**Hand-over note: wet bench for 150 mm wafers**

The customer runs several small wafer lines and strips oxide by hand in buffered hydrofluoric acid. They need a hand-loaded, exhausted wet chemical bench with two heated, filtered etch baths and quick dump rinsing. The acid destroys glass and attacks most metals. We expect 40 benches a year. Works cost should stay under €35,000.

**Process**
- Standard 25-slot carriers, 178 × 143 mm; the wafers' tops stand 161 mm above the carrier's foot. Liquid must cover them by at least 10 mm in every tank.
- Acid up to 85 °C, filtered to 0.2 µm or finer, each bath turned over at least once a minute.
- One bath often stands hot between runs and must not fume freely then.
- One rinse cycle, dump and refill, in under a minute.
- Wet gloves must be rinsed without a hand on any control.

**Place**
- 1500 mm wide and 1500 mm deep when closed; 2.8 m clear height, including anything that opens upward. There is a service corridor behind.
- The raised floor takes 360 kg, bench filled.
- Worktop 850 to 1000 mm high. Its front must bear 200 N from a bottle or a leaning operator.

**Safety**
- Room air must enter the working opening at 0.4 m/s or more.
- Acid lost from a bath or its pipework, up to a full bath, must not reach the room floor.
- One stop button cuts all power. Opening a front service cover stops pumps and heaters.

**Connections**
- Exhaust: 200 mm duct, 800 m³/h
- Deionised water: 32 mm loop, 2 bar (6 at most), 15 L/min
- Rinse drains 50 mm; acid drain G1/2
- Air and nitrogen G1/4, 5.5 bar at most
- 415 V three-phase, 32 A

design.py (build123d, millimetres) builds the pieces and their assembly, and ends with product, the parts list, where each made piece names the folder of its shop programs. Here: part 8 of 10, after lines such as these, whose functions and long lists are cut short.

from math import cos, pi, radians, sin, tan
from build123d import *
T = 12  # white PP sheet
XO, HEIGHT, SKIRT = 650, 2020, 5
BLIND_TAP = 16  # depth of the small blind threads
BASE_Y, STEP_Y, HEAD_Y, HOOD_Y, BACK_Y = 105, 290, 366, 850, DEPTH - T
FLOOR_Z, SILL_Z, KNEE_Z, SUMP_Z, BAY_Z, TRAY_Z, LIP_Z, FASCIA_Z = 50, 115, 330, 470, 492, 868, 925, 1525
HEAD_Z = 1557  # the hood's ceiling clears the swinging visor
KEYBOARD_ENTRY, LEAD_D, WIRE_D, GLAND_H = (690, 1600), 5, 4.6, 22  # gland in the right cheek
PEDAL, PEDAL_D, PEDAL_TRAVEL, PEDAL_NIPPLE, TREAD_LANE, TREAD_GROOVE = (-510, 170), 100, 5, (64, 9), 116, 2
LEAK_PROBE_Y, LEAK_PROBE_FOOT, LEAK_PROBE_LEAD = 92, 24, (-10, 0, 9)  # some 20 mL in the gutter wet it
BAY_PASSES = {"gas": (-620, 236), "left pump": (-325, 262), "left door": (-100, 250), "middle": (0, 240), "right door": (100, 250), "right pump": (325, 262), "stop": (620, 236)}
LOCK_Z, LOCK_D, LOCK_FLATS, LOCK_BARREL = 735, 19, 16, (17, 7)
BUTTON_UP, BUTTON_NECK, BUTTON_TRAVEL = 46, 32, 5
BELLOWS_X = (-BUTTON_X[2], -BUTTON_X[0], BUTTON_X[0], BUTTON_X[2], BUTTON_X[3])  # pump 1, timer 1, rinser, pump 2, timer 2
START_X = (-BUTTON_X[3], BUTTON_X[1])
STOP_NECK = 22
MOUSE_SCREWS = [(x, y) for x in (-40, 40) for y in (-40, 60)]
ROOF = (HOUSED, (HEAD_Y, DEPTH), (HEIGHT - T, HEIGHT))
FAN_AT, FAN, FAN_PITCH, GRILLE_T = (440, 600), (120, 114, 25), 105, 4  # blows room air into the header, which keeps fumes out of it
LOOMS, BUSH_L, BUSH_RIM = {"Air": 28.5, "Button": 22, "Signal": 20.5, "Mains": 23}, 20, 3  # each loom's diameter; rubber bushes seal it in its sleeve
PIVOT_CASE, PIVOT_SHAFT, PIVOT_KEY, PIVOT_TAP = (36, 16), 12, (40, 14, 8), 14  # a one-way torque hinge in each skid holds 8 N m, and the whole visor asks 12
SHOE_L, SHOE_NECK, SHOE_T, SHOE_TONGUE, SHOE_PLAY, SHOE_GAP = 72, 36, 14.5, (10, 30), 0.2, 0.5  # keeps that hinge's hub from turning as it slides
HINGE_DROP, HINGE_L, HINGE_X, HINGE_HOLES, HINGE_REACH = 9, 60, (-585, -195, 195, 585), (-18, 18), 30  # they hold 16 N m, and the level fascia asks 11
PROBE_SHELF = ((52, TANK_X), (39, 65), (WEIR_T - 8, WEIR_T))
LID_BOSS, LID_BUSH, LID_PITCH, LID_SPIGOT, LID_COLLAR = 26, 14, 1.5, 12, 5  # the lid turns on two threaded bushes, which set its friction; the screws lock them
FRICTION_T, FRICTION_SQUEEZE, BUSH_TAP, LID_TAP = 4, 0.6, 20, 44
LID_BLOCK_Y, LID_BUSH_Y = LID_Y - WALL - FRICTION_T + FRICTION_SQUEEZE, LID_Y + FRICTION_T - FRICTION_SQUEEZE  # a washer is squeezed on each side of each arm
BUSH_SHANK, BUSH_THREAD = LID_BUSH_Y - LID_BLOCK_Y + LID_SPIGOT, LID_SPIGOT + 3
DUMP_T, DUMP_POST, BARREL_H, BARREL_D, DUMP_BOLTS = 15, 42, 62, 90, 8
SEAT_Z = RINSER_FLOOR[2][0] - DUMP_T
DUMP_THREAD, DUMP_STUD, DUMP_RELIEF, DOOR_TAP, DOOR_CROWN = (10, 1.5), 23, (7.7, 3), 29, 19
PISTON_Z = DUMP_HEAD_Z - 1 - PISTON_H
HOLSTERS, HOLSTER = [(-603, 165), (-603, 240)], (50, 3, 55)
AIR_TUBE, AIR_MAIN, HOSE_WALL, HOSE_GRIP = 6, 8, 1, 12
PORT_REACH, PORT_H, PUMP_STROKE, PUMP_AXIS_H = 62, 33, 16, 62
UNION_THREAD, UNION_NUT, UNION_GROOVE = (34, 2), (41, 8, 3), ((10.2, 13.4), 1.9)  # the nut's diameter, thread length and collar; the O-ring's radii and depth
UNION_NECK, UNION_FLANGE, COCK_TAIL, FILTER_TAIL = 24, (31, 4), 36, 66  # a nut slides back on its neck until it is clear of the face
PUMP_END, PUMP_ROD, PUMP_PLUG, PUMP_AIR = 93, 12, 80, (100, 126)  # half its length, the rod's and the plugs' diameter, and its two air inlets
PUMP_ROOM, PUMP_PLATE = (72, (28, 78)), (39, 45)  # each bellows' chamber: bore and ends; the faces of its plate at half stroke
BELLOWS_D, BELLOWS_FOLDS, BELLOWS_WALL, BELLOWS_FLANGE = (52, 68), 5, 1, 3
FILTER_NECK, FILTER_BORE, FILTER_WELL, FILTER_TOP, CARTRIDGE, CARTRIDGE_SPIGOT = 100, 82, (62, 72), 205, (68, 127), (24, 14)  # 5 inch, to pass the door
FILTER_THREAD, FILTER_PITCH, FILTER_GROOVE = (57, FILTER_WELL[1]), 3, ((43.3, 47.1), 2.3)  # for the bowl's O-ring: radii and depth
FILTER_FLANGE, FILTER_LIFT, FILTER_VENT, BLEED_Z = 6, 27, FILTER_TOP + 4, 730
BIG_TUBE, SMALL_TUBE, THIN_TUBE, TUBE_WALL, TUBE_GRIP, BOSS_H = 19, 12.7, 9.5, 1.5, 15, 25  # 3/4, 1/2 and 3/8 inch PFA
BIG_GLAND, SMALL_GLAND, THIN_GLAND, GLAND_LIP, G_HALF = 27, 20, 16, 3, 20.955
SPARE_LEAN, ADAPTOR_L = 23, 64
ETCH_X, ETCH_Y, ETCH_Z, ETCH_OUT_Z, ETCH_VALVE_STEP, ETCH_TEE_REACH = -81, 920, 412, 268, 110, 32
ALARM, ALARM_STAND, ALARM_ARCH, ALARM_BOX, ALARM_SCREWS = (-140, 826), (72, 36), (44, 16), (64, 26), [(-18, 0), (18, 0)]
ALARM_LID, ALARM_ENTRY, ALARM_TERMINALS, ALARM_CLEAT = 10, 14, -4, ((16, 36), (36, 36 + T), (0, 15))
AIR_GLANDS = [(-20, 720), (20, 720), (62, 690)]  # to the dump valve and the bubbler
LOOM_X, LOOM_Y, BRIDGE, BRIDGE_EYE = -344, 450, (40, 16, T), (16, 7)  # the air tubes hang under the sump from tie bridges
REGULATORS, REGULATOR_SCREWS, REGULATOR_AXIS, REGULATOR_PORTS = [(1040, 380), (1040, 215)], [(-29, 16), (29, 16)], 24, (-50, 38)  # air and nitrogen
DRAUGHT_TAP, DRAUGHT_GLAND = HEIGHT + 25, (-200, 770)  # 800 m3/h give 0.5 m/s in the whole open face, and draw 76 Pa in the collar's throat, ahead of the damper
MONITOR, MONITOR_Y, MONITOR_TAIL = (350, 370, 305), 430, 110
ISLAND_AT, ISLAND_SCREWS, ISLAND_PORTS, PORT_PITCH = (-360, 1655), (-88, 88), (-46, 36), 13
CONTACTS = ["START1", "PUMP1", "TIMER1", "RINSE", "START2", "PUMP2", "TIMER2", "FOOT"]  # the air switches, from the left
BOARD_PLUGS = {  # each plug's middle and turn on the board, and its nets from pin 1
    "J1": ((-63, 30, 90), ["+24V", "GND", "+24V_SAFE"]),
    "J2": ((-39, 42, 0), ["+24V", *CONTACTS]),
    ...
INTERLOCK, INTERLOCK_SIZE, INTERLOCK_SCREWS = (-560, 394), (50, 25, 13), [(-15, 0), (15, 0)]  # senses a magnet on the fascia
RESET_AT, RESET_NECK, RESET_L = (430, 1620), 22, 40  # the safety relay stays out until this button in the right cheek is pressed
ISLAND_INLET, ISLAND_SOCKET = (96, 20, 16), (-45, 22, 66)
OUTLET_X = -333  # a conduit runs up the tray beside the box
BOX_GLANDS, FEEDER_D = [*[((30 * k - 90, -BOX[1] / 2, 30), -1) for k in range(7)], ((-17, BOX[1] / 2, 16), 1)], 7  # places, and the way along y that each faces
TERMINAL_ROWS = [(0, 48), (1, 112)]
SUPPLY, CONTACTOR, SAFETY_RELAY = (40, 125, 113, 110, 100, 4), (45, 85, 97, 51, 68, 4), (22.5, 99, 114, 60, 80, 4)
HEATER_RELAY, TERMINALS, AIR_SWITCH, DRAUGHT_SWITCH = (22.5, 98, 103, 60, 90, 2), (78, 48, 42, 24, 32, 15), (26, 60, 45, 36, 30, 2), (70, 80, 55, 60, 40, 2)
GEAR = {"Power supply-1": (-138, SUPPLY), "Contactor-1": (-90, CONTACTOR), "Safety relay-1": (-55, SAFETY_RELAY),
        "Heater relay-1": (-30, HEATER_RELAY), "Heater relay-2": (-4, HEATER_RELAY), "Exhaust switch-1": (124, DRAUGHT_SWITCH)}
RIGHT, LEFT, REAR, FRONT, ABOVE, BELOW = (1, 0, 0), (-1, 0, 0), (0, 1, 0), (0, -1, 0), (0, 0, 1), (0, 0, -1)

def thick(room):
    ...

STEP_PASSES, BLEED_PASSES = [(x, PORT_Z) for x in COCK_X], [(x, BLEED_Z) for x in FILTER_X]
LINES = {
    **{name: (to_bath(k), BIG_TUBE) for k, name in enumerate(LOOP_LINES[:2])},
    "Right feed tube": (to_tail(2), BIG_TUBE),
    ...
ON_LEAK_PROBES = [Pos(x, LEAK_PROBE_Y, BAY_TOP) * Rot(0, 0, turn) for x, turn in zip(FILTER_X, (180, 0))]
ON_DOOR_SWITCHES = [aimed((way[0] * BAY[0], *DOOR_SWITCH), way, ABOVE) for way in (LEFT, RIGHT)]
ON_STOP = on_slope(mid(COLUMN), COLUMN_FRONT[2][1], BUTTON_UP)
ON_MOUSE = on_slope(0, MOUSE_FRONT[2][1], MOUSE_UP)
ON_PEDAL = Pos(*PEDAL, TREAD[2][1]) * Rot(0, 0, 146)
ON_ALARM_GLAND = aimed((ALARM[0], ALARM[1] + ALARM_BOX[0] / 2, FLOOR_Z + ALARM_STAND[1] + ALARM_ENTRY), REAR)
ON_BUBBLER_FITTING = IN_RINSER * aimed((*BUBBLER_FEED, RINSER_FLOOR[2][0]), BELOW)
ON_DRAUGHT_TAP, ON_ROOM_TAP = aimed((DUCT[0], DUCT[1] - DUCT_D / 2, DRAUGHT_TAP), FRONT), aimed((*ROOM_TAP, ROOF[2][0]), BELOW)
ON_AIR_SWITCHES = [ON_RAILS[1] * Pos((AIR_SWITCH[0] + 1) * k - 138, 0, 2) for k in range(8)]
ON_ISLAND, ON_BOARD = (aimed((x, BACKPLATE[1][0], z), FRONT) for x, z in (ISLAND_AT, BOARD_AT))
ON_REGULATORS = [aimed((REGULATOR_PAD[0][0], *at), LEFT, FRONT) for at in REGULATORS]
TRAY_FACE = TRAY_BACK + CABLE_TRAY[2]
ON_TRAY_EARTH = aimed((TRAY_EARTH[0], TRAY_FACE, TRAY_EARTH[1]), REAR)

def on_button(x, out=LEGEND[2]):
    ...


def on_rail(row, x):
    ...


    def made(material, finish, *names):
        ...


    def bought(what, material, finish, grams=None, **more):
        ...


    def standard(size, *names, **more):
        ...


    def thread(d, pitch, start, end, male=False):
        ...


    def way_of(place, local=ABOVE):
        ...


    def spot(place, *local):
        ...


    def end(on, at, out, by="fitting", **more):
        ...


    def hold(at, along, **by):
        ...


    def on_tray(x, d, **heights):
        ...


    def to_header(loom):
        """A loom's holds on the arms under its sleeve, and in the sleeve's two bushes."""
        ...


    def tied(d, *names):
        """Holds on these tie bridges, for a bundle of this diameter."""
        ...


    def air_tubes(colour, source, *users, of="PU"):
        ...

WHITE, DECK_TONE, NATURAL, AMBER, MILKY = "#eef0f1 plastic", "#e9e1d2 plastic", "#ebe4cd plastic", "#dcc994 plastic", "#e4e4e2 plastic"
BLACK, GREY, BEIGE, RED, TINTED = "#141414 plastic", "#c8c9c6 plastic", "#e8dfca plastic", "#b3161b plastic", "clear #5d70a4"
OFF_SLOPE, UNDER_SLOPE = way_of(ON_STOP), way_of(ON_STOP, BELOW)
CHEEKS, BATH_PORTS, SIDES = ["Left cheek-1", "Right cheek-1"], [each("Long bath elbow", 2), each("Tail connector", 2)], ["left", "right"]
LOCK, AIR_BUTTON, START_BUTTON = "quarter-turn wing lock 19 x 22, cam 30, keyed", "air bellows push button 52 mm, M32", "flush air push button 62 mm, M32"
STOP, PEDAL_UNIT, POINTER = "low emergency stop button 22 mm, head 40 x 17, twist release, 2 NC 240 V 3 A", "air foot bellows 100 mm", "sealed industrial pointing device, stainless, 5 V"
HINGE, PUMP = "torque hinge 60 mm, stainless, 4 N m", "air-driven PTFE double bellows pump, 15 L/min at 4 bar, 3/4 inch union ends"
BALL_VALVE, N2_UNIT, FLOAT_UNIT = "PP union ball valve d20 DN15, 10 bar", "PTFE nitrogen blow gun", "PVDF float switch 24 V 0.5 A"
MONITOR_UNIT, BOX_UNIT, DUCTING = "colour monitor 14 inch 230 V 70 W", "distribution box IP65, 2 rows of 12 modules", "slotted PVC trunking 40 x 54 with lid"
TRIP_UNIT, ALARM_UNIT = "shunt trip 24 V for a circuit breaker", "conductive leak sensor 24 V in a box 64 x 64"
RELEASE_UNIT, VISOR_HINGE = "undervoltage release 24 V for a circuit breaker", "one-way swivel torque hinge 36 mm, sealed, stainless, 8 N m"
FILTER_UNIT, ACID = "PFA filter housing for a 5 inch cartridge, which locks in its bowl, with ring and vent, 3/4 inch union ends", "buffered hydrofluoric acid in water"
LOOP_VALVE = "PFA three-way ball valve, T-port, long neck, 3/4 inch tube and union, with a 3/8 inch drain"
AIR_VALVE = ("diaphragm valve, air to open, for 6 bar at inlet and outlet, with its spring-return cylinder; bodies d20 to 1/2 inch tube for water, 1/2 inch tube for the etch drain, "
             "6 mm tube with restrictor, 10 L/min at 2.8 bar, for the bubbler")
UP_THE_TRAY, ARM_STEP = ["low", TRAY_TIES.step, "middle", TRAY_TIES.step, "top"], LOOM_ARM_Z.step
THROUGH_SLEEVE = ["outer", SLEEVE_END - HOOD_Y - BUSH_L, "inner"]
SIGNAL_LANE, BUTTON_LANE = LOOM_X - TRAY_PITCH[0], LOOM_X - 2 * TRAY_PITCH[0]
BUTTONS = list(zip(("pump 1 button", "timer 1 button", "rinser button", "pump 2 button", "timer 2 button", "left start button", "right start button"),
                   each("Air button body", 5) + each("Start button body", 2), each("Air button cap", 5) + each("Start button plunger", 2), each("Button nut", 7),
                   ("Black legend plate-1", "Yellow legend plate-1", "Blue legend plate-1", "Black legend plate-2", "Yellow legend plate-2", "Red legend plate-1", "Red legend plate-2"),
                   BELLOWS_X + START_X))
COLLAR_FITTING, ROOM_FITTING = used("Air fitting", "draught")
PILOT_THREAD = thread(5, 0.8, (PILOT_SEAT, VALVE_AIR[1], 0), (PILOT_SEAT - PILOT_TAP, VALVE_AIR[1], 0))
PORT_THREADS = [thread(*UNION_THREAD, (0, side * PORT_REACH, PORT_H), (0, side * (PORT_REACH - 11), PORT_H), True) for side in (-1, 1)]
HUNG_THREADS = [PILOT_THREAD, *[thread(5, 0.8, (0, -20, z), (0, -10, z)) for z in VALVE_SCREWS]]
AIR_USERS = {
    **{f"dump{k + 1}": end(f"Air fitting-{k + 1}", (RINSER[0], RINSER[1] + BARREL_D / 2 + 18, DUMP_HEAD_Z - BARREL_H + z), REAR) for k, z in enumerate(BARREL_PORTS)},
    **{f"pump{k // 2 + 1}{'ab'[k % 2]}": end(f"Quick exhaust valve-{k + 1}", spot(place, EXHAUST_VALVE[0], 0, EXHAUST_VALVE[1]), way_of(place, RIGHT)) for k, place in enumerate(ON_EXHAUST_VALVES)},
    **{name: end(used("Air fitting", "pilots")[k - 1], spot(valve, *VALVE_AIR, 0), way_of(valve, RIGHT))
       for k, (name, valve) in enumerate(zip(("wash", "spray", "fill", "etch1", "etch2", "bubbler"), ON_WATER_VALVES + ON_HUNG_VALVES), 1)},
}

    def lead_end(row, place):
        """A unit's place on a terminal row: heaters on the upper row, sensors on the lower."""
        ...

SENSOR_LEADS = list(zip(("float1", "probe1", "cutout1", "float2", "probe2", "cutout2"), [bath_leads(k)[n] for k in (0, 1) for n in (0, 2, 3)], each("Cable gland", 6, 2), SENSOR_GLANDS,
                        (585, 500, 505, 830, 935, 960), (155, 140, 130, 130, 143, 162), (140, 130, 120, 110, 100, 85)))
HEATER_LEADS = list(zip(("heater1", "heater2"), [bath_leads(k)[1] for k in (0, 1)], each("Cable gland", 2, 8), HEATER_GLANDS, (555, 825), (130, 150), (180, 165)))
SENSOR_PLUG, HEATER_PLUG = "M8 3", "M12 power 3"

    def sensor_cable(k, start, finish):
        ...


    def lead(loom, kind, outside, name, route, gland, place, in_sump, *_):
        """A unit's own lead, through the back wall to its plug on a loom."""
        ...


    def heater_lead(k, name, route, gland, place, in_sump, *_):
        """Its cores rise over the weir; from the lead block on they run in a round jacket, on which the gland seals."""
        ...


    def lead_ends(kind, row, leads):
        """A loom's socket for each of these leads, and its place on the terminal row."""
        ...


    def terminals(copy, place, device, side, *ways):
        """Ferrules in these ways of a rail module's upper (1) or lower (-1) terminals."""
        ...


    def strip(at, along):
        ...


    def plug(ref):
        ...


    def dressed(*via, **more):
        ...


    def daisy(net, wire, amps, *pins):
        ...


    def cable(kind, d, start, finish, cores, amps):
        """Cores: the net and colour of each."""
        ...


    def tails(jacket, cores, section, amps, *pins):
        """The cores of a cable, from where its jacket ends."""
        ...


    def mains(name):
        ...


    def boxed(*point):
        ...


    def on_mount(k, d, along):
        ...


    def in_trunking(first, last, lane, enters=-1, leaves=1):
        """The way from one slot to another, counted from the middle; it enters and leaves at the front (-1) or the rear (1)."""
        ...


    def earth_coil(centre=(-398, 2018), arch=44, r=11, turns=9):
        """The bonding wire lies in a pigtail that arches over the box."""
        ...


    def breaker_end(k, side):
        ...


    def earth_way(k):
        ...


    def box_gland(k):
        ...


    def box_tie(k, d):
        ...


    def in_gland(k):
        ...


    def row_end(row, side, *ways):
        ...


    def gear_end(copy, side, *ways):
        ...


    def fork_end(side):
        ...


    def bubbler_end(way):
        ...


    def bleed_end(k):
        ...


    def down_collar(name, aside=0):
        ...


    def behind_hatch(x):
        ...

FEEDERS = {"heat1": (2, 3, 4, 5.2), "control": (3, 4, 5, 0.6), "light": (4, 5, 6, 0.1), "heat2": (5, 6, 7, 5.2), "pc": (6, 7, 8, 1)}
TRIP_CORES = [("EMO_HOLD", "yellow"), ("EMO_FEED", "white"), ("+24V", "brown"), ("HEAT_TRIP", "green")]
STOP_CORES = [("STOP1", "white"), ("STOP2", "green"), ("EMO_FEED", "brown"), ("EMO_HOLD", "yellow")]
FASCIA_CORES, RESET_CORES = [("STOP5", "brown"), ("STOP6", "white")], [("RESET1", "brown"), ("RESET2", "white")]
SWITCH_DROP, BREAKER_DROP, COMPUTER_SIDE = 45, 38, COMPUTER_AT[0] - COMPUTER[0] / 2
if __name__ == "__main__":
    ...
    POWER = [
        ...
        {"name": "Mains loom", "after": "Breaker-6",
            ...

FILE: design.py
         "wires": [*[wire for name, (*_, amps) in FEEDERS.items() for wire in tails(name + "_box", mains(name), 1.5, amps, name + "_q.1", name + "_q.2", name + "_pe.1")],
                   *tails("heat1", mains("heat1"), 1.5, 5.2, "poles1.1", "poles1.2", "earth1.3"), *tails("heat2", mains("heat2"), 1.5, 5.2, "poles2.3", "poles2.4", "earth2.6"),
                   *tails("control", mains("control"), 1.5, 0.6, "supply.1", "supply.2", "plate.1"), ["PE", "plate.1", "supply.3", "1.5 mm2 green-yellow", 0],
                   *tails("trip_box", TRIP_CORES, 0.75, 0.4, "stop_trip.1", "stop_supply.1", "heat_trip.1", "heat_trip.2"), *tails("trip", TRIP_CORES, 0.75, 0.4, *[f"trip_row.{k}" for k in (12, 11, 14, 15)]),
                   ["EMO_0V", "stop_trip.2", "stop_supply.2", "0.75 mm2 blue", 0.1]]},
        *[heater_lead(k, *heater) for k, heater in enumerate(HEATER_LEADS, 1)],
        {"name": "Spin dryer outlet", "after": "Breaker-6",
         "ends": {"q": breaker_end(1, -1), "earth": earth_way(3), "jacket": in_gland(1), "dryer": {"by": "open", "at": [OUTLET_X, TRAY_FACE + 30, HEIGHT + 150], "out": list(BELOW)}},
         "holds": {"gland": box_gland(1), **on_tray(OUTLET_X, 14, low=1615, middle=1865, top=1985)},
         "runs": [dressed("q", 71, "jacket"), dressed("earth", 72, "jacket"), ["jacket", 30, "gland", 195, [-352, 1145, 1535], "low"], {"via": ["low", 258, "middle", 124, "top", 192, "dryer"], "cover": "conduit 10"}],
         "cables": [cable("black 3x1.5 cable", FEEDER_D, "jacket", "dryer", mains("dryer"), 6)], "wires": tails("jacket", mains("dryer"), 1.5, 6, "q.1", "q.2", "earth.1")},
        {"name": "Tray earth", "after": "Breaker-6",
         "ends": {"tray": end("Tray earth screw-1", ON_TRAY_EARTH.position, LEFT, "ring M6", row=list(REAR)), "earth": earth_way(2)},
         "holds": {"gland": box_gland(8), "tie": box_tie(2, WIRE_D)},
         "runs": [dressed("tray", 758, [-355, 1128, 1950], [-355, 1128, 2025], *earth_coil(), [-450, 1155, 2066], "gland"),
                  dressed("gland", 259, boxed(-45, 170, 24), boxed(-112, 160, 45), boxed(-114, 110, 49), "tie", 220, boxed(-114, -115, 66), boxed(-70, -135, 62), "earth")],
         "wires": [["PE", "tray.1", "earth.1", "4 mm2 flex green-yellow", 0]]},
        *[{"name": f"Heater {k} links", "after": "Terminal row-2",
           "ends": {"poles": gear_end("Contactor-1", -1, 2 * k - 1, 2 * k), "relay": gear_end(f"Heater relay-{k}", -1, 1, 2), "row": row_end(0, -1, 3 * k - 2, 3 * k - 1)},
           "holds": {"fork": hold(spot(on_rail(0, GEAR[f"Heater relay-{k}"][0] - 22), 0, -62 - 8 * k, 46), RIGHT)},
           "runs": [dressed("poles", to_fork, "fork"), dressed("fork", to_relay, "relay"), dressed("fork", to_row, spot(on_rail(*TERMINAL_ROWS[0]), 15.6 * k - 52, -62 - 8 * k, 32), "row")],
           "wires": [[f"SWITCHED_{k}", f"poles.{2 * k - 1}", "relay.1", "1.5 mm2 brown", 5.2], [f"HEATER-{k}_L", "relay.2", f"row.{3 * k - 2}", "1.5 mm2 black", 5.2],
                     [f"HEATER-{k}_N", f"poles.{2 * k}", f"row.{3 * k - 1}", "1.5 mm2 blue", 5.2]]} for k, to_fork, to_relay, to_row in ((1, 58, 33, 105), (2, 65, 36, 103))],
        *[{"name": f"Monitor {name}", "ends": {"monitor": end("Monitor-1", (MONITOR_TAIL, MONITOR_Y + MONITOR[1] - 2, z), RIGHT, "lead"), "pc": end("Computer-1", (COMPUTER_SIDE, 760, z + 40), LEFT, by)},
           "runs": [["monitor", length, "pc"]], "cables": [{"kind": kind, "d": 6, "from": "monitor", "to": "pc", "amps": amps}]}
          for name, z, by, kind, amps, length in (("mains", 1800, "C13", "grey mains cable", 0.3, 215), ("video", 1740, "D-sub 15", "grey video cable", 0.05, 225))],
    ]

    SIGNALS = [
        {"name": "Control", "after": "Terminal row-2",
         "ends": {"supply": gear_end("Power supply-1", 1, 1, 2, 3), "safety": gear_end("Safety relay-1", 1, 1, 2, 3, 4), "safety_low": gear_end("Safety relay-1", -1, 1),
                  "coil": end("Contactor-1", spot(on_rail(0, GEAR["Contactor-1"][0]), 0, CONTACTOR[3] / 2, 88), ABOVE, "ferrule", row=list(RIGHT), pitch=20),
                  "relay1": gear_end("Heater relay-1", 1, 1, 2), "relay2": gear_end("Heater relay-2", 1, 1, 2), "row": row_end(0, 1, 7, 10, 14, 15), "draught": gear_end("Exhaust switch-1", 1, 1),
                  "power": plug("J1"), "heat": plug("J5")},
         "holds": {"m1": on_mount(1, 6, ABOVE), "m2": on_mount(2, 6, ABOVE), "m3": on_mount(3, 7, RIGHT), "m4": on_mount(4, 5, RIGHT)},
         "runs": [["heat", 150, [-625, 780, 1670], "m1"], ["power", 80, "m1"], ["m1", 165, "m2", 115, "m3", 110, "m4", 120, "row"], ["m1", 195, [-590, 800, 1790], [-510, 790, 1800], "safety_low"],
                  ["supply", 85, "m3"], ["m3", 130, "coil"], ["m3", 105, "safety"], ["m3", 125, "relay1"], ["m4", 80, "relay2"], ["row", 60, "draught"]],
         "wires": [*daisy("+24V", "0.5 mm2 red", 1, "power.1", "supply.1", "safety.3", "row.14"), *daisy("+24V", "0.5 mm2 red", 0.5, "supply.2", "safety.1"),
                   *daisy("GND", "0.5 mm2 blue", 1, "supply.3", "power.2", "safety_low.1"),
                   *daisy("+24V_SAFE", "0.5 mm2 orange", 0.5, "power.3", "safety.4", "coil.1"), ["CONTACTOR", "heat.5", "coil.2", "0.5 mm2 violet", 0.1],
                   ["STOP0", "safety.2", "heat.7", "0.5 mm2 white", 0.05], ["STOP1", "heat.8", "row.7", "0.5 mm2 white", 0.05],
                   ["STOP4", "row.10", "draught.1", "0.5 mm2 white", 0.05], ["HEAT_TRIP", "heat.6", "row.15", "0.5 mm2 green", 0.4],
                   *[[net, f"heat.{k + 1}", f"relay{k // 2 + 1}.{k % 2 + 1}", "0.5 mm2 grey", 0.02] for k, net in enumerate(BOARD_PLUGS["J5"][1][:4])]]},
        {"name": "Air switches", "after": "Terminal row-2",
         "ends": {"board": plug("J2"), **{f"s{k + 1}": terminals(f"Air switch-{k + 1}", place, AIR_SWITCH, -1, 1, 2) for k, place in enumerate(ON_AIR_SWITCHES)}},
         "holds": {f"j{k + 1}": hold(spot(place, -16, -48, 48), RIGHT) for k, place in enumerate(ON_AIR_SWITCHES)},
         "runs": [["board", 28, "j1"], *[dressed(f"j{k}", AIR_SWITCH[0] + 1, f"j{k + 1}", cover="ties") for k in range(1, 8)], *[[f"j{k}", SWITCH_DROP, f"s{k}"] for k in range(1, 9)]],
         "wires": [*daisy("+24V", "0.25 mm2 red", 0.02, "board.1", *[f"s{k}.1" for k in range(1, 9)]), *[[net, f"board.{k + 1}", f"s{k}.2", "0.25 mm2 white", 0.01] for k, net in enumerate(CONTACTS, 1)]]},
        {"name": "Sensor links", "after": "Terminal row-2", "ends": {"board": plug("J3"), "row": row_end(1, -1, *range(1, 15))}, "holds": {"m5": on_mount(5, 6, RIGHT)},
         "runs": [["board", 110, "m5", 120, "row"]], "wires": [[net, f"board.{k}", f"row.{k}", f"0.25 mm2 {('white', 'brown')[k % 2]}", 0.02] for k, net in enumerate(BOARD_PLUGS["J3"][1], 1)]},
        {"name": "Valve coils", "after": "Terminal row-2", "ends": {"board": plug("J4"), "island": end("Valve island-1", spot(ON_ISLAND, *ISLAND_SOCKET), FRONT, "D-sub 15", row=list(RIGHT))},
         "runs": [{"via": ["board", 195, [-465, 700, 1655], "island"], "cover": "braid"}], "wires": [[net, f"board.{k}", f"island.{k}", "0.25 mm2 violet", 0.25 if net.startswith("+") else 0.04] for k, net in enumerate(BOARD_PLUGS["J4"][1], 1)]},
        {"name": "Fascia switch", "after": "Switch screw-1",
         "ends": {"switch": end("Door switch-3", (INTERLOCK[0] - INTERLOCK_SIZE[0] / 2, INTERLOCK[1], HEAD_Z + T + 7), LEFT, "lead"), "jacket": strip((-520, 730, 1805), RIGHT),
                  "safety": gear_end("Safety relay-1", -1, 2), "draught": gear_end("Exhaust switch-1", -1, 1)},
         "holds": tied(4, "interlock"), "runs": [["switch", 265, "interlock", 330, [-622, 720, 1700], "jacket"], ["jacket", 70, "safety"], ["jacket", 260, [-360, 760, 1795], "draught"]],
         "cables": [cable("grey 2x0.5 cable", 4, "switch", "jacket", FASCIA_CORES, 0.05)],
         "wires": tails("jacket", FASCIA_CORES, 0.5, 0.05, "draught.1", "safety.2")},
        {"name": "Reset", "after": "Reset button-1",
         "ends": {"button": end("Reset button-1", (XO - RESET_L, *RESET_AT), LEFT, "lead"), "jacket": strip((-470, 690, 1815), (0, 1, -1)), "safety": gear_end("Safety relay-1", -1, 3, 4),
                  "mirror": end("Contactor-1", spot(on_rail(0, GEAR["Contactor-1"][0]), 0, -CONTACTOR[3] / 2, 92), BELOW, "ferrule", row=list(RIGHT), pitch=10)},
         "holds": {**tied(4, "reset 1", "reset 2", "reset 3"), "fork": hold((-480, 715, 1797), REAR)},
         "runs": [["button", 435, [580, 435, 1660], [612, 445, 1930], "reset 1", 465, "reset 2", 465, "reset 3", 370, [-450, 520, 1950], "jacket"], dressed("jacket", 34, "fork"), dressed("fork", 68, "safety"), dressed("fork", 70, "mirror")],
         "cables": [cable("grey 2x0.5 cable", 4, "button", "jacket", RESET_CORES, 0.05)],
         "wires": [*tails("jacket", RESET_CORES, 0.5, 0.05, "safety.3", "mirror.1"), ["RESET3", "mirror.2", "safety.4", "0.5 mm2 white", 0.05]]},
        {"name": "Signal loom", "after": "Breaker-6",
         "ends": {"button": end("Stop button contacts-1", spot(ON_STOP, 0, 0, -47), UNDER_SLOPE, "ferrule", row=list(RIGHT), pitch=6), "jacket": strip((-345, 778, 1818), LEFT), "row": row_end(0, -1, 7, 8, 11, 12),
                  **{f"{side} door": end(f"Door switch-{k + 1}", spot(ON_DOOR_SWITCHES[k], -INTERLOCK_SIZE[0] / 2, 0, 7), BELOW, "lead") for k, side in enumerate(SIDES)},
                  "left row": row_end(0, 1, 8, 9), "right row": row_end(0, -1, 9, 10),
                  **{f"{side} leak": end(f"Leak probe-{k + 1}", spot(place, *LEAK_PROBE_LEAD), way_of(place, LEFT), "lead") for k, (side, place) in enumerate(zip(SIDES, ON_LEAK_PROBES))},
                  "bay leaks": {**plug("J6"), "fitted_in_place": True},
                  "pointer": end("Pointer case-1", spot(ON_MOUSE, 0, 50, 0), UNDER_SLOPE, "lead"), "pc": end("Computer-1", (COMPUTER_SIDE, 800, 1860), LEFT, "D-sub 9", fitted_in_place=True),
                  "leak": end("Sump alarm-1", spot(ON_ALARM_GLAND, 0, 0, ALARM_TERMINALS - ALARM_BOX[0] / 2), REAR, "ferrule", row=list(RIGHT), pitch=5), "leak_row": lead_end(1, 0),
                  **lead_ends(SENSOR_PLUG, 1, SENSOR_LEADS)},
         "holds": {**tied(6, "stop"), **tied(LEAD_D, "alarm", "pointer tie"), **tied(15, "sensors low", "sensors high"), **on_tray(SIGNAL_LANE, 14), **to_header("Signal"),
                   "leak_gland": hold(spot(ON_ALARM_GLAND, 0, 0, 5), REAR, by="Wire gland-1"), "fan": hold((-235, 778, 1826), LEFT), "console": hold((*BAY_PASSES["middle"], 560), BELOW)},
         "runs": [["button", 660, [610, 180, 680], *down_collar("stop"), [600, 330, 435], "stop", 2150, *in_trunking(30, -22, 11), [-402, 1090, 440], *behind_hatch(SIGNAL_LANE - 7), "low"],
                  ["pointer", 240, "console"],
                  {"via": ["console", 1935, *down_collar("middle"), [38, 420, 395], *in_trunking(2, -21, 7), [SIGNAL_LANE, 1090, 440], *behind_hatch(SIGNAL_LANE), "low"], "cover": "ties"},
                  *[[f"{side} door", 310, [120 * way, 75, 600], [110 * way, 130, 605], [30 * way, 220, 610], "console"] for side, way in zip(SIDES, (-1, 1))],
                  *[[f"{side} leak", 420, [200 * way, 98, 519], [110 * way, 118, 519], [45 * way, 150, 545], [15 * way, 215, 600], "console"] for side, way in zip(SIDES, (-1, 1))],
                  ["fan", 360, [-270, 740, 1790], [-400, 735, 1700], "bay leaks"],
                  ["fan", 260, [-290, 745, 1880], [-360, 770, 1945], "left row"], ["fan", 185, [-330, 765, 1810], "right row"],
                  ["leak", 36, "leak_gland", 505, [-145, 950, 110], [-165, 1020, 250], [-180, 1036, 400], "alarm", 625, [-330, 1075, 445], [-380, 1120, 470], *behind_hatch(SIGNAL_LANE + 7), "low"],
                  *[run for name, *_, up_wall, in_header in SENSOR_LEADS for run in ([name, up_wall, "sensors low"], ["fan", in_header, name + "_row"])],
                  {"via": ["sensors low", 150, "sensors high", 245, "arm1"], "cover": "ties"},
                  {"via": [*UP_THE_TRAY, 460, "arm1", ARM_STEP, "arm2", ARM_STEP, "arm3", 205, *THROUGH_SLEEVE, 135, "fan"], "cover": "ties"},
                  ["fan", 150, "leak_row"], ["fan", 115, "jacket"], dressed("jacket", 52, "row"), ["inner", 420, [-120, 800, 1868], [-40, 822, 1880], "pointer tie", 130, "pc"]],
         "cables": [cable("red 4x0.5 cable", 6, "button", "jacket", STOP_CORES, 0.4), {"kind": "black serial cable", "d": LEAD_D, "from": "pointer", "to": "pc", "amps": 0.02},
                    *[{"kind": "grey 2x0.25 cable", "d": 3.5, "from": f"{side} door", "to": f"{side} row",
                       "cores": [[f"STOP{k + n + 1}", str(n), str(k + n + 7), colour, 0.05] for n, colour in ((1, "brown"), (2, "white"))]} for k, side in enumerate(SIDES)],
                    *[sensor_cable(k, name, name + "_row") for k, (name, *_) in enumerate([["leak"], *SENSOR_LEADS])],
                    *[{"kind": "white 2x0.25 cable", "d": 3.5, "from": f"{side} leak", "to": "bay leaks",
                       "cores": [[net, str(n), str(2 * k + n), colour, 0.02] for n, net, colour in ((1, "+24V", "brown"), (2, "LEAK", "white"))]} for k, side in enumerate(SIDES)]],
         "wires": tails("jacket", STOP_CORES, 0.5, 0.4, "row.7", "row.8", "row.11", "row.12")},
        *[{**lead("Signal", SENSOR_PLUG, 90, *sensor), "cables": [sensor_cable(k, "unit", "plug")]} for k, sensor in enumerate(SENSOR_LEADS, 1)],
        {"name": "Header fan", "after": "Computer-1",
         "ends": {"fan": end("Header fan-1", (FAN_AT[0] - FAN[0] / 2, FAN_AT[1] + 30, ROOF[2][0] - FAN[2] + 4), LEFT, "lead", pitch=2), "pc": end("Computer-1", (COMPUTER_SIDE, 660, 1895), LEFT, "KK 2", row=list(REAR))},
         "runs": [{"via": ["fan", 150, "pc"], "cover": "sleeve"}], "wires": [[net, f"fan.{k}", f"pc.{k}", f"AWG24 {colour}", 0.25] for k, net, colour in ((1, "FAN-", "black"), (2, "FAN+", "red"))]},
        {"name": "Computer card", "after": "Computer-1", "ends": {"board": plug("J7"), "pc": end("Computer-1", (COMPUTER_SIDE, 760, 1700), LEFT, "D-sub 37")}, "holds": tied(10, "card"),
         "runs": [["board", 950, [-500, 700, 1600], [-260, 740, 1590], [-195, 800, 1690], [-100, 826, 1705], "card", 145, "pc"]],
         "cables": [{"kind": "grey 37-way cable", "d": 10, "from": "board", "to": "pc", "amps": 0.01}]},
    ]

    GASES = [
        {"name": "Nitrogen", "after": "Breaker-6",
         "ends": {"regulator": fork_end(1), "gun": end("Nitrogen bulkhead-1", (*HOLSTERS[0], TRAY_Z - GLAND_LIP), BELOW)},
         "holds": tied(AIR_TUBE, "gas"),
         "runs": [["regulator", 1705, *in_trunking(29, -32, -11, 1, -1), "gas", 695, [-615, 300, 440], *down_collar("gas")[::-1], "gun"]], "cables": air_tubes("white", "regulator", "gun")},
        {"name": "Bubbler supply", "after": "Breaker-6", "ends": {"regulator": fork_end(-1), "valve": bubbler_end(RIGHT)},
         "runs": [["regulator", 650, *in_trunking(26, 16, 3, 1, -1), [315, 715, 395], "valve"]], "cables": air_tubes("white", "regulator", "valve")},
        {"name": "Bubbler", "after": "@rinser", "ends": {"valve": bubbler_end(LEFT), "rinser": end("Bubbler fitting-1", spot(ON_BUBBLER_FITTING, 0, 0, 18), BELOW)},
         "holds": {"gland": hold((*AIR_GLANDS[2], SUMP_Z + 3), ABOVE, by="Air tube gland-3")},
         "runs": [["valve", 130, "gland", 175, "rinser"]], "cables": air_tubes("white", "valve", "rinser", of="PFA")},

        {"name": "Exhaust tap", "after": "Mounting screw-1",
         "ends": {"switch": end("Exhaust switch-1", spot(on_rail(0, GEAR["Exhaust switch-1"][0]), DRAUGHT_SWITCH[0] / 2, 0, 50), RIGHT), "collar": end(COLLAR_FITTING, spot(ON_DRAUGHT_TAP, 0, 0, 18), FRONT)},
         "holds": {"gland": hold((*DRAUGHT_GLAND, HEIGHT + 3), ABOVE, by="Air tube gland-4")},
         "runs": [["switch", 185, "gland", 290, [-150, 770, 2080], [-45, 785, 2055], "collar"]], "cables": air_tubes("white", "switch", "collar")},
        {"name": "Room tap", "after": "Mounting screw-1",
         "ends": {"switch": end("Exhaust switch-1", spot(on_rail(0, GEAR["Exhaust switch-1"][0]), 20, 15, DRAUGHT_SWITCH[2] + 5.5), FRONT), "roof": end(ROOM_FITTING, spot(ON_ROOM_TAP, 0, 0, 18), BELOW)},
         "runs": [["switch", 170, "roof"]], "cables": air_tubes("white", "switch", "roof")},
        *[{"name": f"Filter {k + 1} bleed", "after": "@rinser", "ends": {"filter": bleed_end(k), "trough": {**bleed_end(k + 2), "after": f"Bleed elbow-{k + 3}"}}, "holds": {"gland": hold((x, STEP_Y - 3, z), REAR, by=f"Air tube gland-{k + 5}")},
           "runs": [["filter", in_bay, "gland", in_sump, "trough"]], "cables": air_tubes("white", "filter", "trough", of="PFA")}
          for k, ((x, z), in_bay, in_sump) in enumerate(zip(BLEED_PASSES, (165, 165), (160, 190)))],
        {"name": "Button loom",
         "ends": {**{CONTACTS[sorted(BELLOWS_X + START_X).index(x)].lower(): end(body, spot(on_button(x), 0, 0, -36), UNDER_SLOPE) for _, body, *_, x in BUTTONS},
                  "foot": end("Foot bellows base-1", spot(ON_PEDAL, PEDAL_NIPPLE[0], 0, PEDAL_NIPPLE[1]), way_of(ON_PEDAL, RIGHT)),
                  **{f"switch{k}": end(f"Air switch-{k}", spot(place, 0, 0, AIR_SWITCH[2] + 5.5), FRONT) for k, place in enumerate(ON_AIR_SWITCHES, 1)}},
         "holds": {**tied(13, "left door", "left bay", "left under", "left front"), **tied(15, "left rear", "right door", "right bay", "right under", "right front", "right rear", "back right", "back left"),
                   **tied(AIR_TUBE, "foot front", "foot rear"), **on_tray(BUTTON_LANE, LOOMS["Button"]), **to_header("Button"), "right fan": hold((-310, 700, 1750), LEFT), "left fan": hold((-420, 695, 1755), LEFT)},
         "runs": [["start1", 255, [-420, 62, 715], [-380, 36, 660], "left door"], ["pump1", 235, [-375, 70, 670], "left door"], ["timer1", 330, [-230, 85, 700], [-340, 60, 660], "left door"],
                  {"via": ["left door", 330, [-160, 50, 600], "left bay", 445, [-112, 205, 570], *down_collar("left door"), [-180, 230, 440], "left under", 415, [-450, 270, 445], "left front",
                           530, "left rear", 575, [-472, 1122, 444], *behind_hatch(BUTTON_LANE - 12), "low"], "cover": "ties"},
                  ["rinse", 330, [230, 85, 700], [340, 60, 660], "right door"], ["start2", 245, [330, 80, 690], "right door"], ["pump2", 235, [375, 70, 670], "right door"], ["timer2", 255, [420, 62, 715], [380, 36, 660], "right door"],
                  {"via": ["right door", 330, [160, 50, 600], "right bay", 440, [112, 205, 570], *down_collar("right door"), [180, 230, 440], "right under", 445, [480, 270, 445], "right front",
                           430, "right rear", 225, "back right", 540, "back left", 755, [-380, 1110, 420], *behind_hatch(BUTTON_LANE + 8), "low"], "cover": "ties"},
                  ["foot", 575, [-600, 250, 112], [-570, 340, 125], [-545, 400, 230], "foot front", 530, "foot rear", 580, [-500, 1115, 455], *behind_hatch(BUTTON_LANE - 26), "low"],
                  {"via": [*UP_THE_TRAY, 490, "arm1", ARM_STEP, "arm2", 220, *THROUGH_SLEEVE, 255, "right fan", 112, "left fan"], "cover": "white spiral"},
                  *[[f"{SIDES[k > 3]} fan", length, f"switch{k}"] for k, length in enumerate((200, 170, 140, 225, 195, 170, 145, 120), 1)]],
         "cables": [tube for k, name in enumerate(CONTACTS, 1) for tube in air_tubes("black" if name == "FOOT" else "white", name.lower(), f"switch{k}")]},
        {"name": "Air loom",
         "ends": {"island": end("Valve island-1", spot(ON_ISLAND, 0, *ISLAND_PORTS), FRONT, row=list(RIGHT), pitch=PORT_PITCH), **AIR_USERS,
                  "regulator": end("Regulator-1", spot(ON_REGULATORS[0], REGULATOR_PORTS[1], 0, REGULATOR_AXIS), FRONT), "inlet": end("Valve island-1", spot(ON_ISLAND, *ISLAND_INLET), RIGHT)},
         "holds": {**on_tray(LOOM_X, LOOMS["Air"]), **to_header("Air"), **tied(26, "rear"), **tied(23, "mid", "front"), **tied(18, "cross", "centre"), **tied(10, "pump"),
                   **{f"g{k + 1}": hold((*p, SUMP_Z + 3), ABOVE, by=f"Air tube gland-{k + 1}") for k, p in enumerate(AIR_GLANDS[:2])},
                   "etch": hold((-300, 900, 350), RIGHT), **{side: hold((*BAY_PASSES[f"{side} pump"], 570), ABOVE) for side in SIDES}},
         "runs": [{"via": ["front", 180, "mid", 280, [LOOM_X, ETCH_Y, 450], "rear", 550, [LOOM_X, 1115, 455], *behind_hatch(LOOM_X), *UP_THE_TRAY, 410, [-250, 1162, 1295], "arm1", ARM_STEP, "arm2", 118, *THROUGH_SLEEVE,
                           430, [-210, 700, 1655], [-320, 690, 1620], "island"], "cover": "white spiral"},
                  ["regulator", 1870, *in_trunking(28, -19, -4, 1), [-368, 1090, 425], *behind_hatch(LOOM_X - 20), "low"], ["inner", 170, [-195, 790, 1672], "inlet"],
                  ["rear", 180, "etch", 135, "etch1"], ["etch", 375, [-100, 885, 325], "etch2"],
                  ["front", 435, [-330, 330, 435], *down_collar("left pump")[::-1], "left", 295, [-360, 225, 680], "pump1a"], ["left", 120, "pump1b"],
                  ["front", 375, [-200, 560, 330], [-130, 566, 270], "wash"], ["front", 185, "cross", 190, "centre"],
                  ["centre", 305, "pump", 345, [318, 340, 435], *down_collar("right pump")[::-1], "right", 120, "pump2a"], ["right", 295, [360, 225, 680], "pump2b"],
                  ["centre", 330, [50, 520, 350], [66, 560, 270], "spray"], ["centre", 460, [150, 460, 380], [176, 560, 270], "fill"], ["centre", 430, [120, 470, 400], [200, 590, 350], "bubbler"],
                  ["centre", 360, [20, 560, 440], [-20, 680, 420], "g1", 135, "dump1"], ["centre", 370, [45, 560, 440], [20, 680, 420], "g2", 170, "dump2"]],
         "cables": [{"kind": "blue PU hose 8x6", "d": AIR_MAIN, "from": "regulator", "to": "inlet"}, *[tube for user in AIR_USERS for tube in air_tubes("blue", "island", user, of="PFA" if "dump" in user else "PU")]]},
    ]

    product = {
        "name": "Manual wet chemical bench",
        "yearly": 40,
        "pieces": {
            **made("PP", WHITE, "Floor", "Left cheek", "Right cheek", "Foot bearer", "Base front", "Front sill top", "Front sill back", "Reveal", "Rear sill top", "Rear sill face", "Rear sill back",
                   "Kerb", "Raised floor", "Pocket wall", "Pocket roof", "Tread", "Bay floor", "Outer fin", "Inner fin", "Column front", "Column bottom", "Blank ledge", "Stop ledge", "Mouse front",
                   "Mouse ledge", "Recess back", "Console back", "Keeper", "Door", "Left button ledge", "Right button ledge", "Door lug", "Lip", "Drip tray", "Deck sill", "Deck bearer", "Deck ledge",
                   "Step wall", "Sump floor", "Baffle", "Slotted wall", "Back wall", "Upper back wall", "Header floor", "Header back", "Roof", "Brow", "Runner", "Visor rest", "Sleeve", "Track", "Track stop", "Rail back", "Rail front",
                   "Rail end", "Rail middle", "Guide bar", "Valve hanger", "Tie bridge", "Etch bracket", "Pipe post", "Trunking rail", "Alarm stand", "Exhaust collar", "Damper boss", "Damper spindle", "Damper blade",
                   "Rear post", "Bay kerb", "Door knuckle", "Plenum rib", "Trunking hanger", "Alarm cleat", "Damper lever", "Monitor shelf", "Shelf leg", "Backplate boss", "Tray pad", "Loom arm", "Box spacer", "Regulator pad",
                   "Bay collar", "Bath bearer", "Shield strip", "Drip lip", "Drain guard", "Tube hanger", "Tube rest"),
            **made("PP", DECK_TONE, "Left front deck", "Middle front deck", "Right front deck", "Left rear deck", "Middle rear deck"),
            **made("PVDF", DECK_TONE, "Right rear deck"),
            **made("PVDF", AMBER, "Bath floor", "Bath side", "Bath weir", "Bath back", "Trough front", "Trough side", "Trough side floor", "Trough front floor", "Bath hanger", "Collar side", "Collar front", "Collar back"),
            **made("PVDF", AMBER, "Hanger back", "Bleed hood", "Long tail", "Short tail", "Tail bracket"),
            **made("PVDF", NATURAL, "Lead block", "Lead cap", "Bath flange", "Upstand", "Bath post", "Grid", "Float bracket", "Float gusset", "Probe shelf", "Probe guide"),
            **made("PP", AMBER, "Lid arm", "Lid end", "Lid skirt", "Bowl floor", "Bowl front", "Bowl back", "Bowl left", "Bowl right", "Jacket side", "Jacket front", "Jacket back"),
            **made("PP", NATURAL, "Lid top", "Lid handle", "Rinser floor", "Rinser side", "Rinser end", "Rinser flange", "Rinser post", "Bubbler", "Jet plate", "Spray bar", "Spray block", "Spray plug", "Dump seat", "Dump cylinder head",
                   "Dump cylinder barrel", "Dump post", "Bowl rim", "Bowl spout", "Bowl spray", "Holster", "Down pipe", "Drain stub", "Hood feed pipe", "Hood cross pipe"),
            **made("PP", MILKY, "Return end pipe", "Short main pipe", "Long main pipe", "Water stub", "Pipe nipple", "Branch pipe"),
            **made("PVC", "clear", "Shield", "Lamp pane", "Side hatch", "Middle hatch"),
            **made("PMP", "clear", "Lid pane"),  # bears the acid's condensate at 85 C
            **made("PVC", "#67759b plastic", "Splash guide"),
            **made("acrylic", TINTED, "Visor", "Visor return"),
            **made("acrylic", WHITE, "Visor skid"),
            **made("UHMW-PE", WHITE, "Visor shoe"),
            **made("acrylic", BLACK, "Fascia", "Fascia batten", "Fascia rib", "Monitor blinker"),
            **made("acrylic", "clear", "Monitor window"),
            **made("rubber FKM", "black rubber", "Lid friction washer", "Damper friction washer"),
            **made("foam", "black rubber", "Side hatch gasket", "Middle hatch gasket"),  # soft closed-cell EPDM sponge
            **made("aluminium 5052-H32", "aluminium", "Backplate"),
            **made("stainless steel 316", "stainless steel", "Cable tray", "Upper cable tray", "Tray coupler"),
            **made("FR4", "green", "Interface board"),
            "Etch socket": {"folder": "etch_socket", "material": "PP", "finish": NATURAL, "threads": [thread(G_HALF, 1.814, 24, 11)]},
            "Dump door": {"folder": "dump_door", "material": "PP", "finish": NATURAL, "threads": [thread(*DUMP_THREAD, -DUMP_T, DOOR_TAP - DUMP_T - 3)]},
            "Dump piston": {"folder": "dump_piston", "material": "PP", "finish": NATURAL, "threads": [thread(*DUMP_THREAD, SEAT_Z - DUMP_T - PISTON_Z, SEAT_Z - DUMP_T + DUMP_STUD - PISTON_Z, True)]},
            "Lid block": {"folder": "lid_block", "material": "PVDF", "finish": NATURAL,
                          "threads": [thread(LID_BUSH, LID_PITCH, (0, side * LID_BLOCK_Y, 0), (0, side * (LID_BLOCK_Y - BUSH_TAP + 2 * LID_PITCH), 0)) for side in (-1, 1)]},
            "Lid bush": {"folder": "lid_bush", "material": "PVDF", "finish": NATURAL, "threads": [thread(LID_BUSH, LID_PITCH, -BUSH_SHANK, BUSH_THREAD - BUSH_SHANK, True)]},

            **standard("ISO7045 M3x6", "Board screw"),
            **standard("ISO7045 M4x8", "Hat rail screw", "Earth screw"),
            **standard("ISO7045 M4x12", "Small mounting screw"),
            **standard("ISO7045 M4x45", "Grille screw"),
            **standard("ISO4032 M4", "Grille nut"),
            **standard("ISO7045 M4x20", "Pointer screw"),
            **standard("ISO7045 M4x30", "Alarm screw"),
            **standard("ISO7045 M5x25", "Switch screw"),
            **standard("ISO7045 M5x16", "Mounting screw"),
            **standard("ISO7045 M5x20", "Long mounting screw"),
            **{name: bought(f"slotted pan head screw ISO 1580 M6 x {length}", "stainless steel 316", "stainless steel", threads=[thread(6, 1, -length, 0, True)]) for name, length in (("Tray screw", 14), ("Tray earth screw", 10))},
            **standard("ISO4032 M6", "Tray nut"),
            **standard("ISO7045 M6x40", "Box screw"),
            **standard("ISO10642 M4x20", "Rail screw"),
            **standard("ISO10642 M4x40", "Track screw", material="stainless steel 316", finish="blackened steel"),
            **standard("ISO4035 M10", "Damper nut", material="PVDF", finish=MILKY),
            **standard("ISO7045 M4x16", "Float screw", material="PVDF", finish=MILKY),
            **standard("ISO7045 M4x12", "Small plastic screw", material="PVDF", finish=MILKY),
            **standard("ISO10642 M4x16", "Cap screw", material="PVDF", finish=MILKY),
            **standard("ISO7045 M5x16", "Plastic screw", material="PVDF", finish=MILKY),
            **standard("ISO7045 M6x20", "Large plastic screw", material="PVDF", finish=MILKY),
            **standard("ISO10642 M6x30", "Barrel screw", material="PVDF", finish=MILKY),
            **standard("ISO4762 M6x70", "Dump screw", material="PVDF", finish=MILKY),
            **standard("ISO4762 M6x60", "Lid pivot screw", material="PVDF", finish=MILKY),
            **standard("ORING 102x4", "Door seal", material="rubber FKM"),  # drawn stretched
            **standard("ORING 45x3", "Piston seal", material="rubber FKM"),
            **standard("ORING 15x2.5", "Rod seal", material="rubber FKM"),
            **standard("ORING 56x2", "Barrel seal", material="rubber FKM"),
            **standard("ORING 84x3", "Filter seal", material="rubber FFKM"),  # drawn stretched
            **standard("ORING 20x2.5", "Loop seal", material="rubber FFKM"),

            "Levelling foot": bought("levelling foot, fixed base M10 x 25, base 40 with flats 36, 150 kg", "stainless steel 316", BLACK, 35, threads=[thread(10, 1.5, 10, 35, True)]),
            "Foot bellows base": bought(PEDAL_UNIT, "PVC", BLACK, 90),
            "Foot bellows dome": bought(PEDAL_UNIT, "PVC", BLACK, 50),
            "Door pivot screw": bought("shoulder screw ISO 7379 8 x 40, M6", "stainless steel 316", "stainless steel", threads=[thread(6, 1, -11, 0, True)]),
            "Lock body": bought(LOCK, "PA6-GF30", BLACK, 12, threads=[thread(LOCK_D, 1, -22, -1, True)]),
            "Lock knob": bought(LOCK, "PA6-GF30", BLACK, 30),
            "Lock barrel": bought(LOCK, "stainless steel 304", "stainless steel"),
            "Lock cam": bought(LOCK, "stainless steel 304", "stainless steel"),
            "Lock nut": bought(LOCK, "PA6-GF30", BLACK, threads=[thread(LOCK_D, 1, 0, 5)]),
            **{f"{colour} legend plate": {"folder": "legend_plate", "material": "acrylic", "finish": tone}
               for colour, tone in (("Red", "#e0222a plastic"), ("Black", BLACK), ("Yellow", "#f0c419 plastic"), ("Blue", "#2a4aa8 plastic"))},
            "Air button body": bought(AIR_BUTTON, "PVC", DECK_TONE, 30, threads=[thread(BUTTON_NECK, 1.5, -26, -2, True)]),
            "Air button cap": bought(AIR_BUTTON, "PVC", DECK_TONE, 15),
            "Start button body": bought(START_BUTTON, "PVC", BEIGE, 30, threads=[thread(BUTTON_NECK, 1.5, -26, -2, True)]),
            "Start button plunger": bought(START_BUTTON, "PVC", BEIGE, 6),
            "Button nut": bought("lock nut M32 x 1.5", "PA6", GREY, threads=[thread(BUTTON_NECK, 1.5, 0, 7)]),
            "Stop button body": bought(STOP, "PA6", BLACK, 14, threads=[thread(STOP_NECK, 1.5, -13, -0.5, True)]),
            "Stop button head": bought(STOP, "PA6", RED, 14),
            "Stop button nut": bought(STOP, "PA6", GREY, 4, threads=[thread(STOP_NECK, 1.5, 0, 6)]),
            "Stop button contacts": bought(STOP, "PA6", GREY, 28),
            "Pointer case": bought(POINTER, "stainless steel 304", "#b3a67c paint", 650, threads=[thread(4, 0.7, (*p, 0), (*p, 10)) for p in MOUSE_SCREWS]),
            "Pointer key": bought(POINTER, "silicone", BLACK),
            "Pointer disc": bought(POINTER, "silicone", "#3a3624 plastic"),
            "Hinge bracket": bought(HINGE, "stainless steel 316", "stainless steel", threads=[thread(5, 0.8, (x, HINGE_REACH, HINGE_DROP), (x, HINGE_REACH, HINGE_DROP - 5)) for x in HINGE_HOLES]),
            "Hinge leaf": bought(HINGE, "stainless steel 316", "stainless steel"),
            "Visor pad": bought("self-adhesive mushroom fastener pad 20 mm", "PA6", BEIGE),
            "Keyboard": bought("keyboard, 105 keys, 5 V", "ABS", BEIGE, 750),

            "Heater": bought("PFA-sheathed immersion heater 230 V 1200 W with thermal fuse", "PFA", MILKY, 900),
            "Float switch": bought(FLOAT_UNIT, "PVDF", MILKY, threads=[thread(12, 1.5, -8, 0, True)]),
            "Float": bought(FLOAT_UNIT, "PVDF", MILKY, 5),
            "Float clip": bought(FLOAT_UNIT, "PVDF", MILKY),
            "Temperature probe": bought("PFA-sheathed Pt100 probe 6 x 96", "PFA", MILKY),
            "Probe gland": bought("PFA bored-through compression gland M10 x 1, 6 mm", "PFA", MILKY, threads=[thread(10, 1, -thick(PROBE_SHELF), 0, True)]),
            "Long bath elbow": bought("PVDF weld-on compression elbow 3/4 inch with nut, long spigot", "PVDF", MILKY),
            "Bath elbow": bought("PVDF weld-on elbow with a fusion socket d20", "PVDF", MILKY),
            "Tail connector": bought("PVDF weld-on compression connector 3/4 inch with nut", "PVDF", MILKY),
            "Visor hinge case": bought(VISOR_HINGE, "stainless steel 316", "stainless steel"),
            "Visor hinge hub": bought(VISOR_HINGE, "stainless steel 316", "stainless steel", threads=[thread(5, 0.8, SHOE_GAP + PIVOT_KEY[2], SHOE_GAP + PIVOT_KEY[2] - PIVOT_TAP)]),
            "Drain connector": bought("PVDF weld-on compression connector 1/2 inch with nut", "PVDF", MILKY),
            "Fill connector": bought("PP weld-on compression connector 1/2 inch with nut", "PP", MILKY),
            "Carrier handle": bought("PFA handle for a 150 mm carrier", "PFA", MILKY, prop=True),
            "Wafer carrier": bought("PFA carrier for 25 wafers of 150 mm", "PFA", MILKY, 420, prop=True),
            "Wafer": bought("silicon wafer 150 mm", "silicon", "#55596b paint", 27, prop=True),
            "Spray nozzle": bought("PVDF fan nozzle M6, 1 L/min at 2 bar", "PVDF", MILKY, threads=[thread(6, 1, -4, 0, True)]),
            "Spray elbow": bought("PFA compression elbow 1/2 inch, M20", "PFA", MILKY, threads=[thread(SMALL_GLAND, 1.5, -14, 0, True)]),
            "Air fitting": bought("PP push-in fitting M5 for 6 mm tube", "PP", BLACK, threads=[thread(5, 0.8, -5, 0, True)]),
            "Bubbler fitting": bought("PP push-in fitting M5 for 6 mm tube, non-return", "PP", MILKY, threads=[thread(5, 0.8, -5, 0, True)]),
            "Bubbler valve": bought(AIR_VALVE, "PP", MILKY, 150, threads=HUNG_THREADS),
            "Nitrogen fork": bought("PP push-in Y, 8 mm stem to two 6 mm tubes", "PP", BLACK),
            "Nitrogen gun": bought(N2_UNIT, "PTFE", WHITE, 100),
            "Nitrogen gun trigger": bought(N2_UNIT, "PP", "#1b2a9c plastic"),
            "Nitrogen gun inlet": bought(N2_UNIT, "PP", BLACK),
            "Nitrogen hose": bought("PE hose 6 x 4", "LDPE", BEIGE, flexible=True),
            "Water gun": bought("PFA water spray gun", "PFA", MILKY, 160),
            "Coiled hose": bought("PFA coiled hose 8 x 6", "PFA", MILKY, flexible=True),
            "Nitrogen bulkhead": bought("PP weld-in bulkhead union for 6 mm tube", "PP", MILKY),
            "Water bulkhead": bought("PFA bulkhead union M20, 1/2 inch to 8 mm", "PFA", MILKY, threads=[thread(SMALL_GLAND, 1.5, -T, 0, True)]),
            **{f"{name} tube gland": bought(f"PP weld-in bored-through tube gland, {tube}", "PP", MILKY) for name, tube in (("Large", "3/4 inch"), ("Small", "1/2 inch"), ("Drain", "3/8 inch"), ("Air", "6 mm"))},
            "Pump case": bought(PUMP, "PTFE", WHITE, 2800, threads=[thread(PUMP_PLUG, 2, (side * PUMP_END, 0, PUMP_AXIS_H), (side * PUMP_ROOM[1][1], 0, PUMP_AXIS_H)) for side in (-1, 1)] + PORT_THREADS),
            "Pump rod": bought(PUMP, "PTFE", GREY, 300),
            "Pump bellows": bought(PUMP, "PTFE", WHITE, flexible=True),
            "Pump plug": bought(PUMP, "PTFE", WHITE, threads=[thread(PUMP_PLUG, 2, PUMP_ROOM[1][1] + BELLOWS_FLANGE, PUMP_END, True)]),
            "Pump check ball": bought(PUMP, "PTFE", GREY, rattles=True),  # free between its seat and its stop
            "Filter housing": bought(FILTER_UNIT, "PFA", MILKY, 900, threads=[thread(FILTER_NECK, FILTER_PITCH, *FILTER_THREAD, True), PORT_THREADS[1]]),
            "Filter bowl": bought(FILTER_UNIT, "PFA", MILKY, 300, threads=[thread(5, 0.8, FILTER_VENT, FILTER_VENT - 7)]),
            "Filter ring": bought(FILTER_UNIT, "PVDF", MILKY, 100, threads=[thread(FILTER_NECK, FILTER_PITCH, *FILTER_THREAD)]),
            "Bleed elbow": bought("PVDF swivel compression elbow M5 for 6 mm tube, with restrictor", "PVDF", MILKY, threads=[thread(5, 0.8, -5, 0, True)]),
            "Quick exhaust valve": bought("PP quick exhaust valve, 6 mm stem and push-in inlet", "PP", BLACK),
            **{name: bought(LOOP_VALVE, "PFA", tone) for name, tone in (("Right-hand loop valve", MILKY), ("Left-hand loop valve", MILKY), ("Loop valve handle", RED))},
            **{name: bought(unit, "PVDF", MILKY, threads=[thread(*UNION_THREAD, -UNION_NUT[1], UNION_FLANGE[1])]) for name, unit in (("Loop valve nut", LOOP_VALVE), ("Filter nut", FILTER_UNIT))},
            "Drain manifold": bought("PFA manifold with fusion sockets, four 3/8 inch to one 1/2 inch, with foot", "PFA", MILKY),
            "Filter cartridge": bought("pleated PTFE cartridge 5 inch, 0.1 um, with lugs that lock in the bowl", "PTFE", WHITE, 190),
            **{name: bought(f"PFA tube {d} x {TUBE_WALL}, {name.lower()}", "PFA", MILKY, flexible=True) for name, (_, d) in LINES.items()},
            "Leak probe": bought("conductive leak sensor 24 V, two-wire, potted in PP, with 5 m lead", "PP", GREY, 20),
            "Etch link tube": bought(f"PFA tube {SMALL_TUBE} x {TUBE_WALL}", "PFA", MILKY, flexible=True),
            "Etch outlet tube": bought(f"PFA tube {SMALL_TUBE} x {TUBE_WALL}, etch outlet tube", "PFA", MILKY, flexible=True),
            "Tube elbow": bought("PP elbow, socket d20 to 1/2 inch compression", "PP", MILKY),
            "Hood union": bought("PP socket union d25", "PP", DECK_TONE),
            "Etch tee": bought("PFA compression tee 1/2 inch with side inlet", "PFA", MILKY),
            "Etch drain valve": bought(AIR_VALVE, "PFA", MILKY, 280, threads=HUNG_THREADS),
            "Water valve": bought(AIR_VALVE, "PP", MILKY, 150, threads=[PILOT_THREAD]),
            "Valve poppet": bought(AIR_VALVE, "PTFE", WHITE),
            "Valve diaphragm": bought(AIR_VALVE, "PTFE", WHITE, flexible=True),
            "Valve spring": bought(AIR_VALVE, "stainless steel 302", "stainless steel"),
            "Gun tee": bought("PP tee, two sockets d20 and 1/2 inch compression", "PP", MILKY),
            "Spare corner": bought("PP three-way socket corner d20", "PP", MILKY),
            "Spare adaptor": bought("PP pipe adaptor, d20 spigot to G1/2 female", "PP", MILKY, threads=[thread(G_HALF, 1.814, ADAPTOR_L, ADAPTOR_L - BLIND_TAP)]),
            "Spare stopper": bought("PVC pipe stopper G1/2, square head", "PVC", "#4a4a4c plastic", threads=[thread(G_HALF, 1.814, -T, 0, True)]),
            "Spare barb": bought("PP stepped hose barb G1/2", "PP", MILKY, threads=[thread(G_HALF, 1.814, -T, 0, True)]),
            "Water tee": bought("PP socket tee d32 x d20", "PP", MILKY),
            "Main elbow": bought("PP socket elbow d32", "PP", MILKY),
            "Branch elbow": bought("PP socket elbow d20", "PP", MILKY),
            "Hood elbow": bought("PP socket elbow d25", "PP", DECK_TONE),
            "Drain elbow": bought("PP socket elbow d50", "PP", DECK_TONE),
            "Water union": bought("PP socket union d32", "PP", MILKY),
            "Drain union": bought("PP socket union d50", "PP", DECK_TONE),
            "Hood nozzle": bought("PP deluge nozzle, d25 spigot", "PP", "#8a6a4c plastic"),
            "Ball valve body": bought(BALL_VALVE, "PP", MILKY),
            "Ball valve handle": bought(BALL_VALVE, "PP", RED),
            "Ball valve latch": bought(BALL_VALVE, "PP", "#d9a318 plastic"),
            "Pipe clip": bought("PP pipe clip d32", "PP", BLACK),
            "Trunking": bought(DUCTING, "PVC", BLACK),
            "Trunking lid": bought(DUCTING, "PVC", BLACK),
            "Sump alarm": bought(ALARM_UNIT, "PC", GREY, 90, threads=[*[thread(4, 0.7, (*p, 0), (*p, 12)) for p in ALARM_SCREWS], thread(16, 1.5, (0, ALARM_BOX[0] / 2, ALARM_ENTRY), (0, ALARM_BOX[0] / 2 - T, ALARM_ENTRY))]),
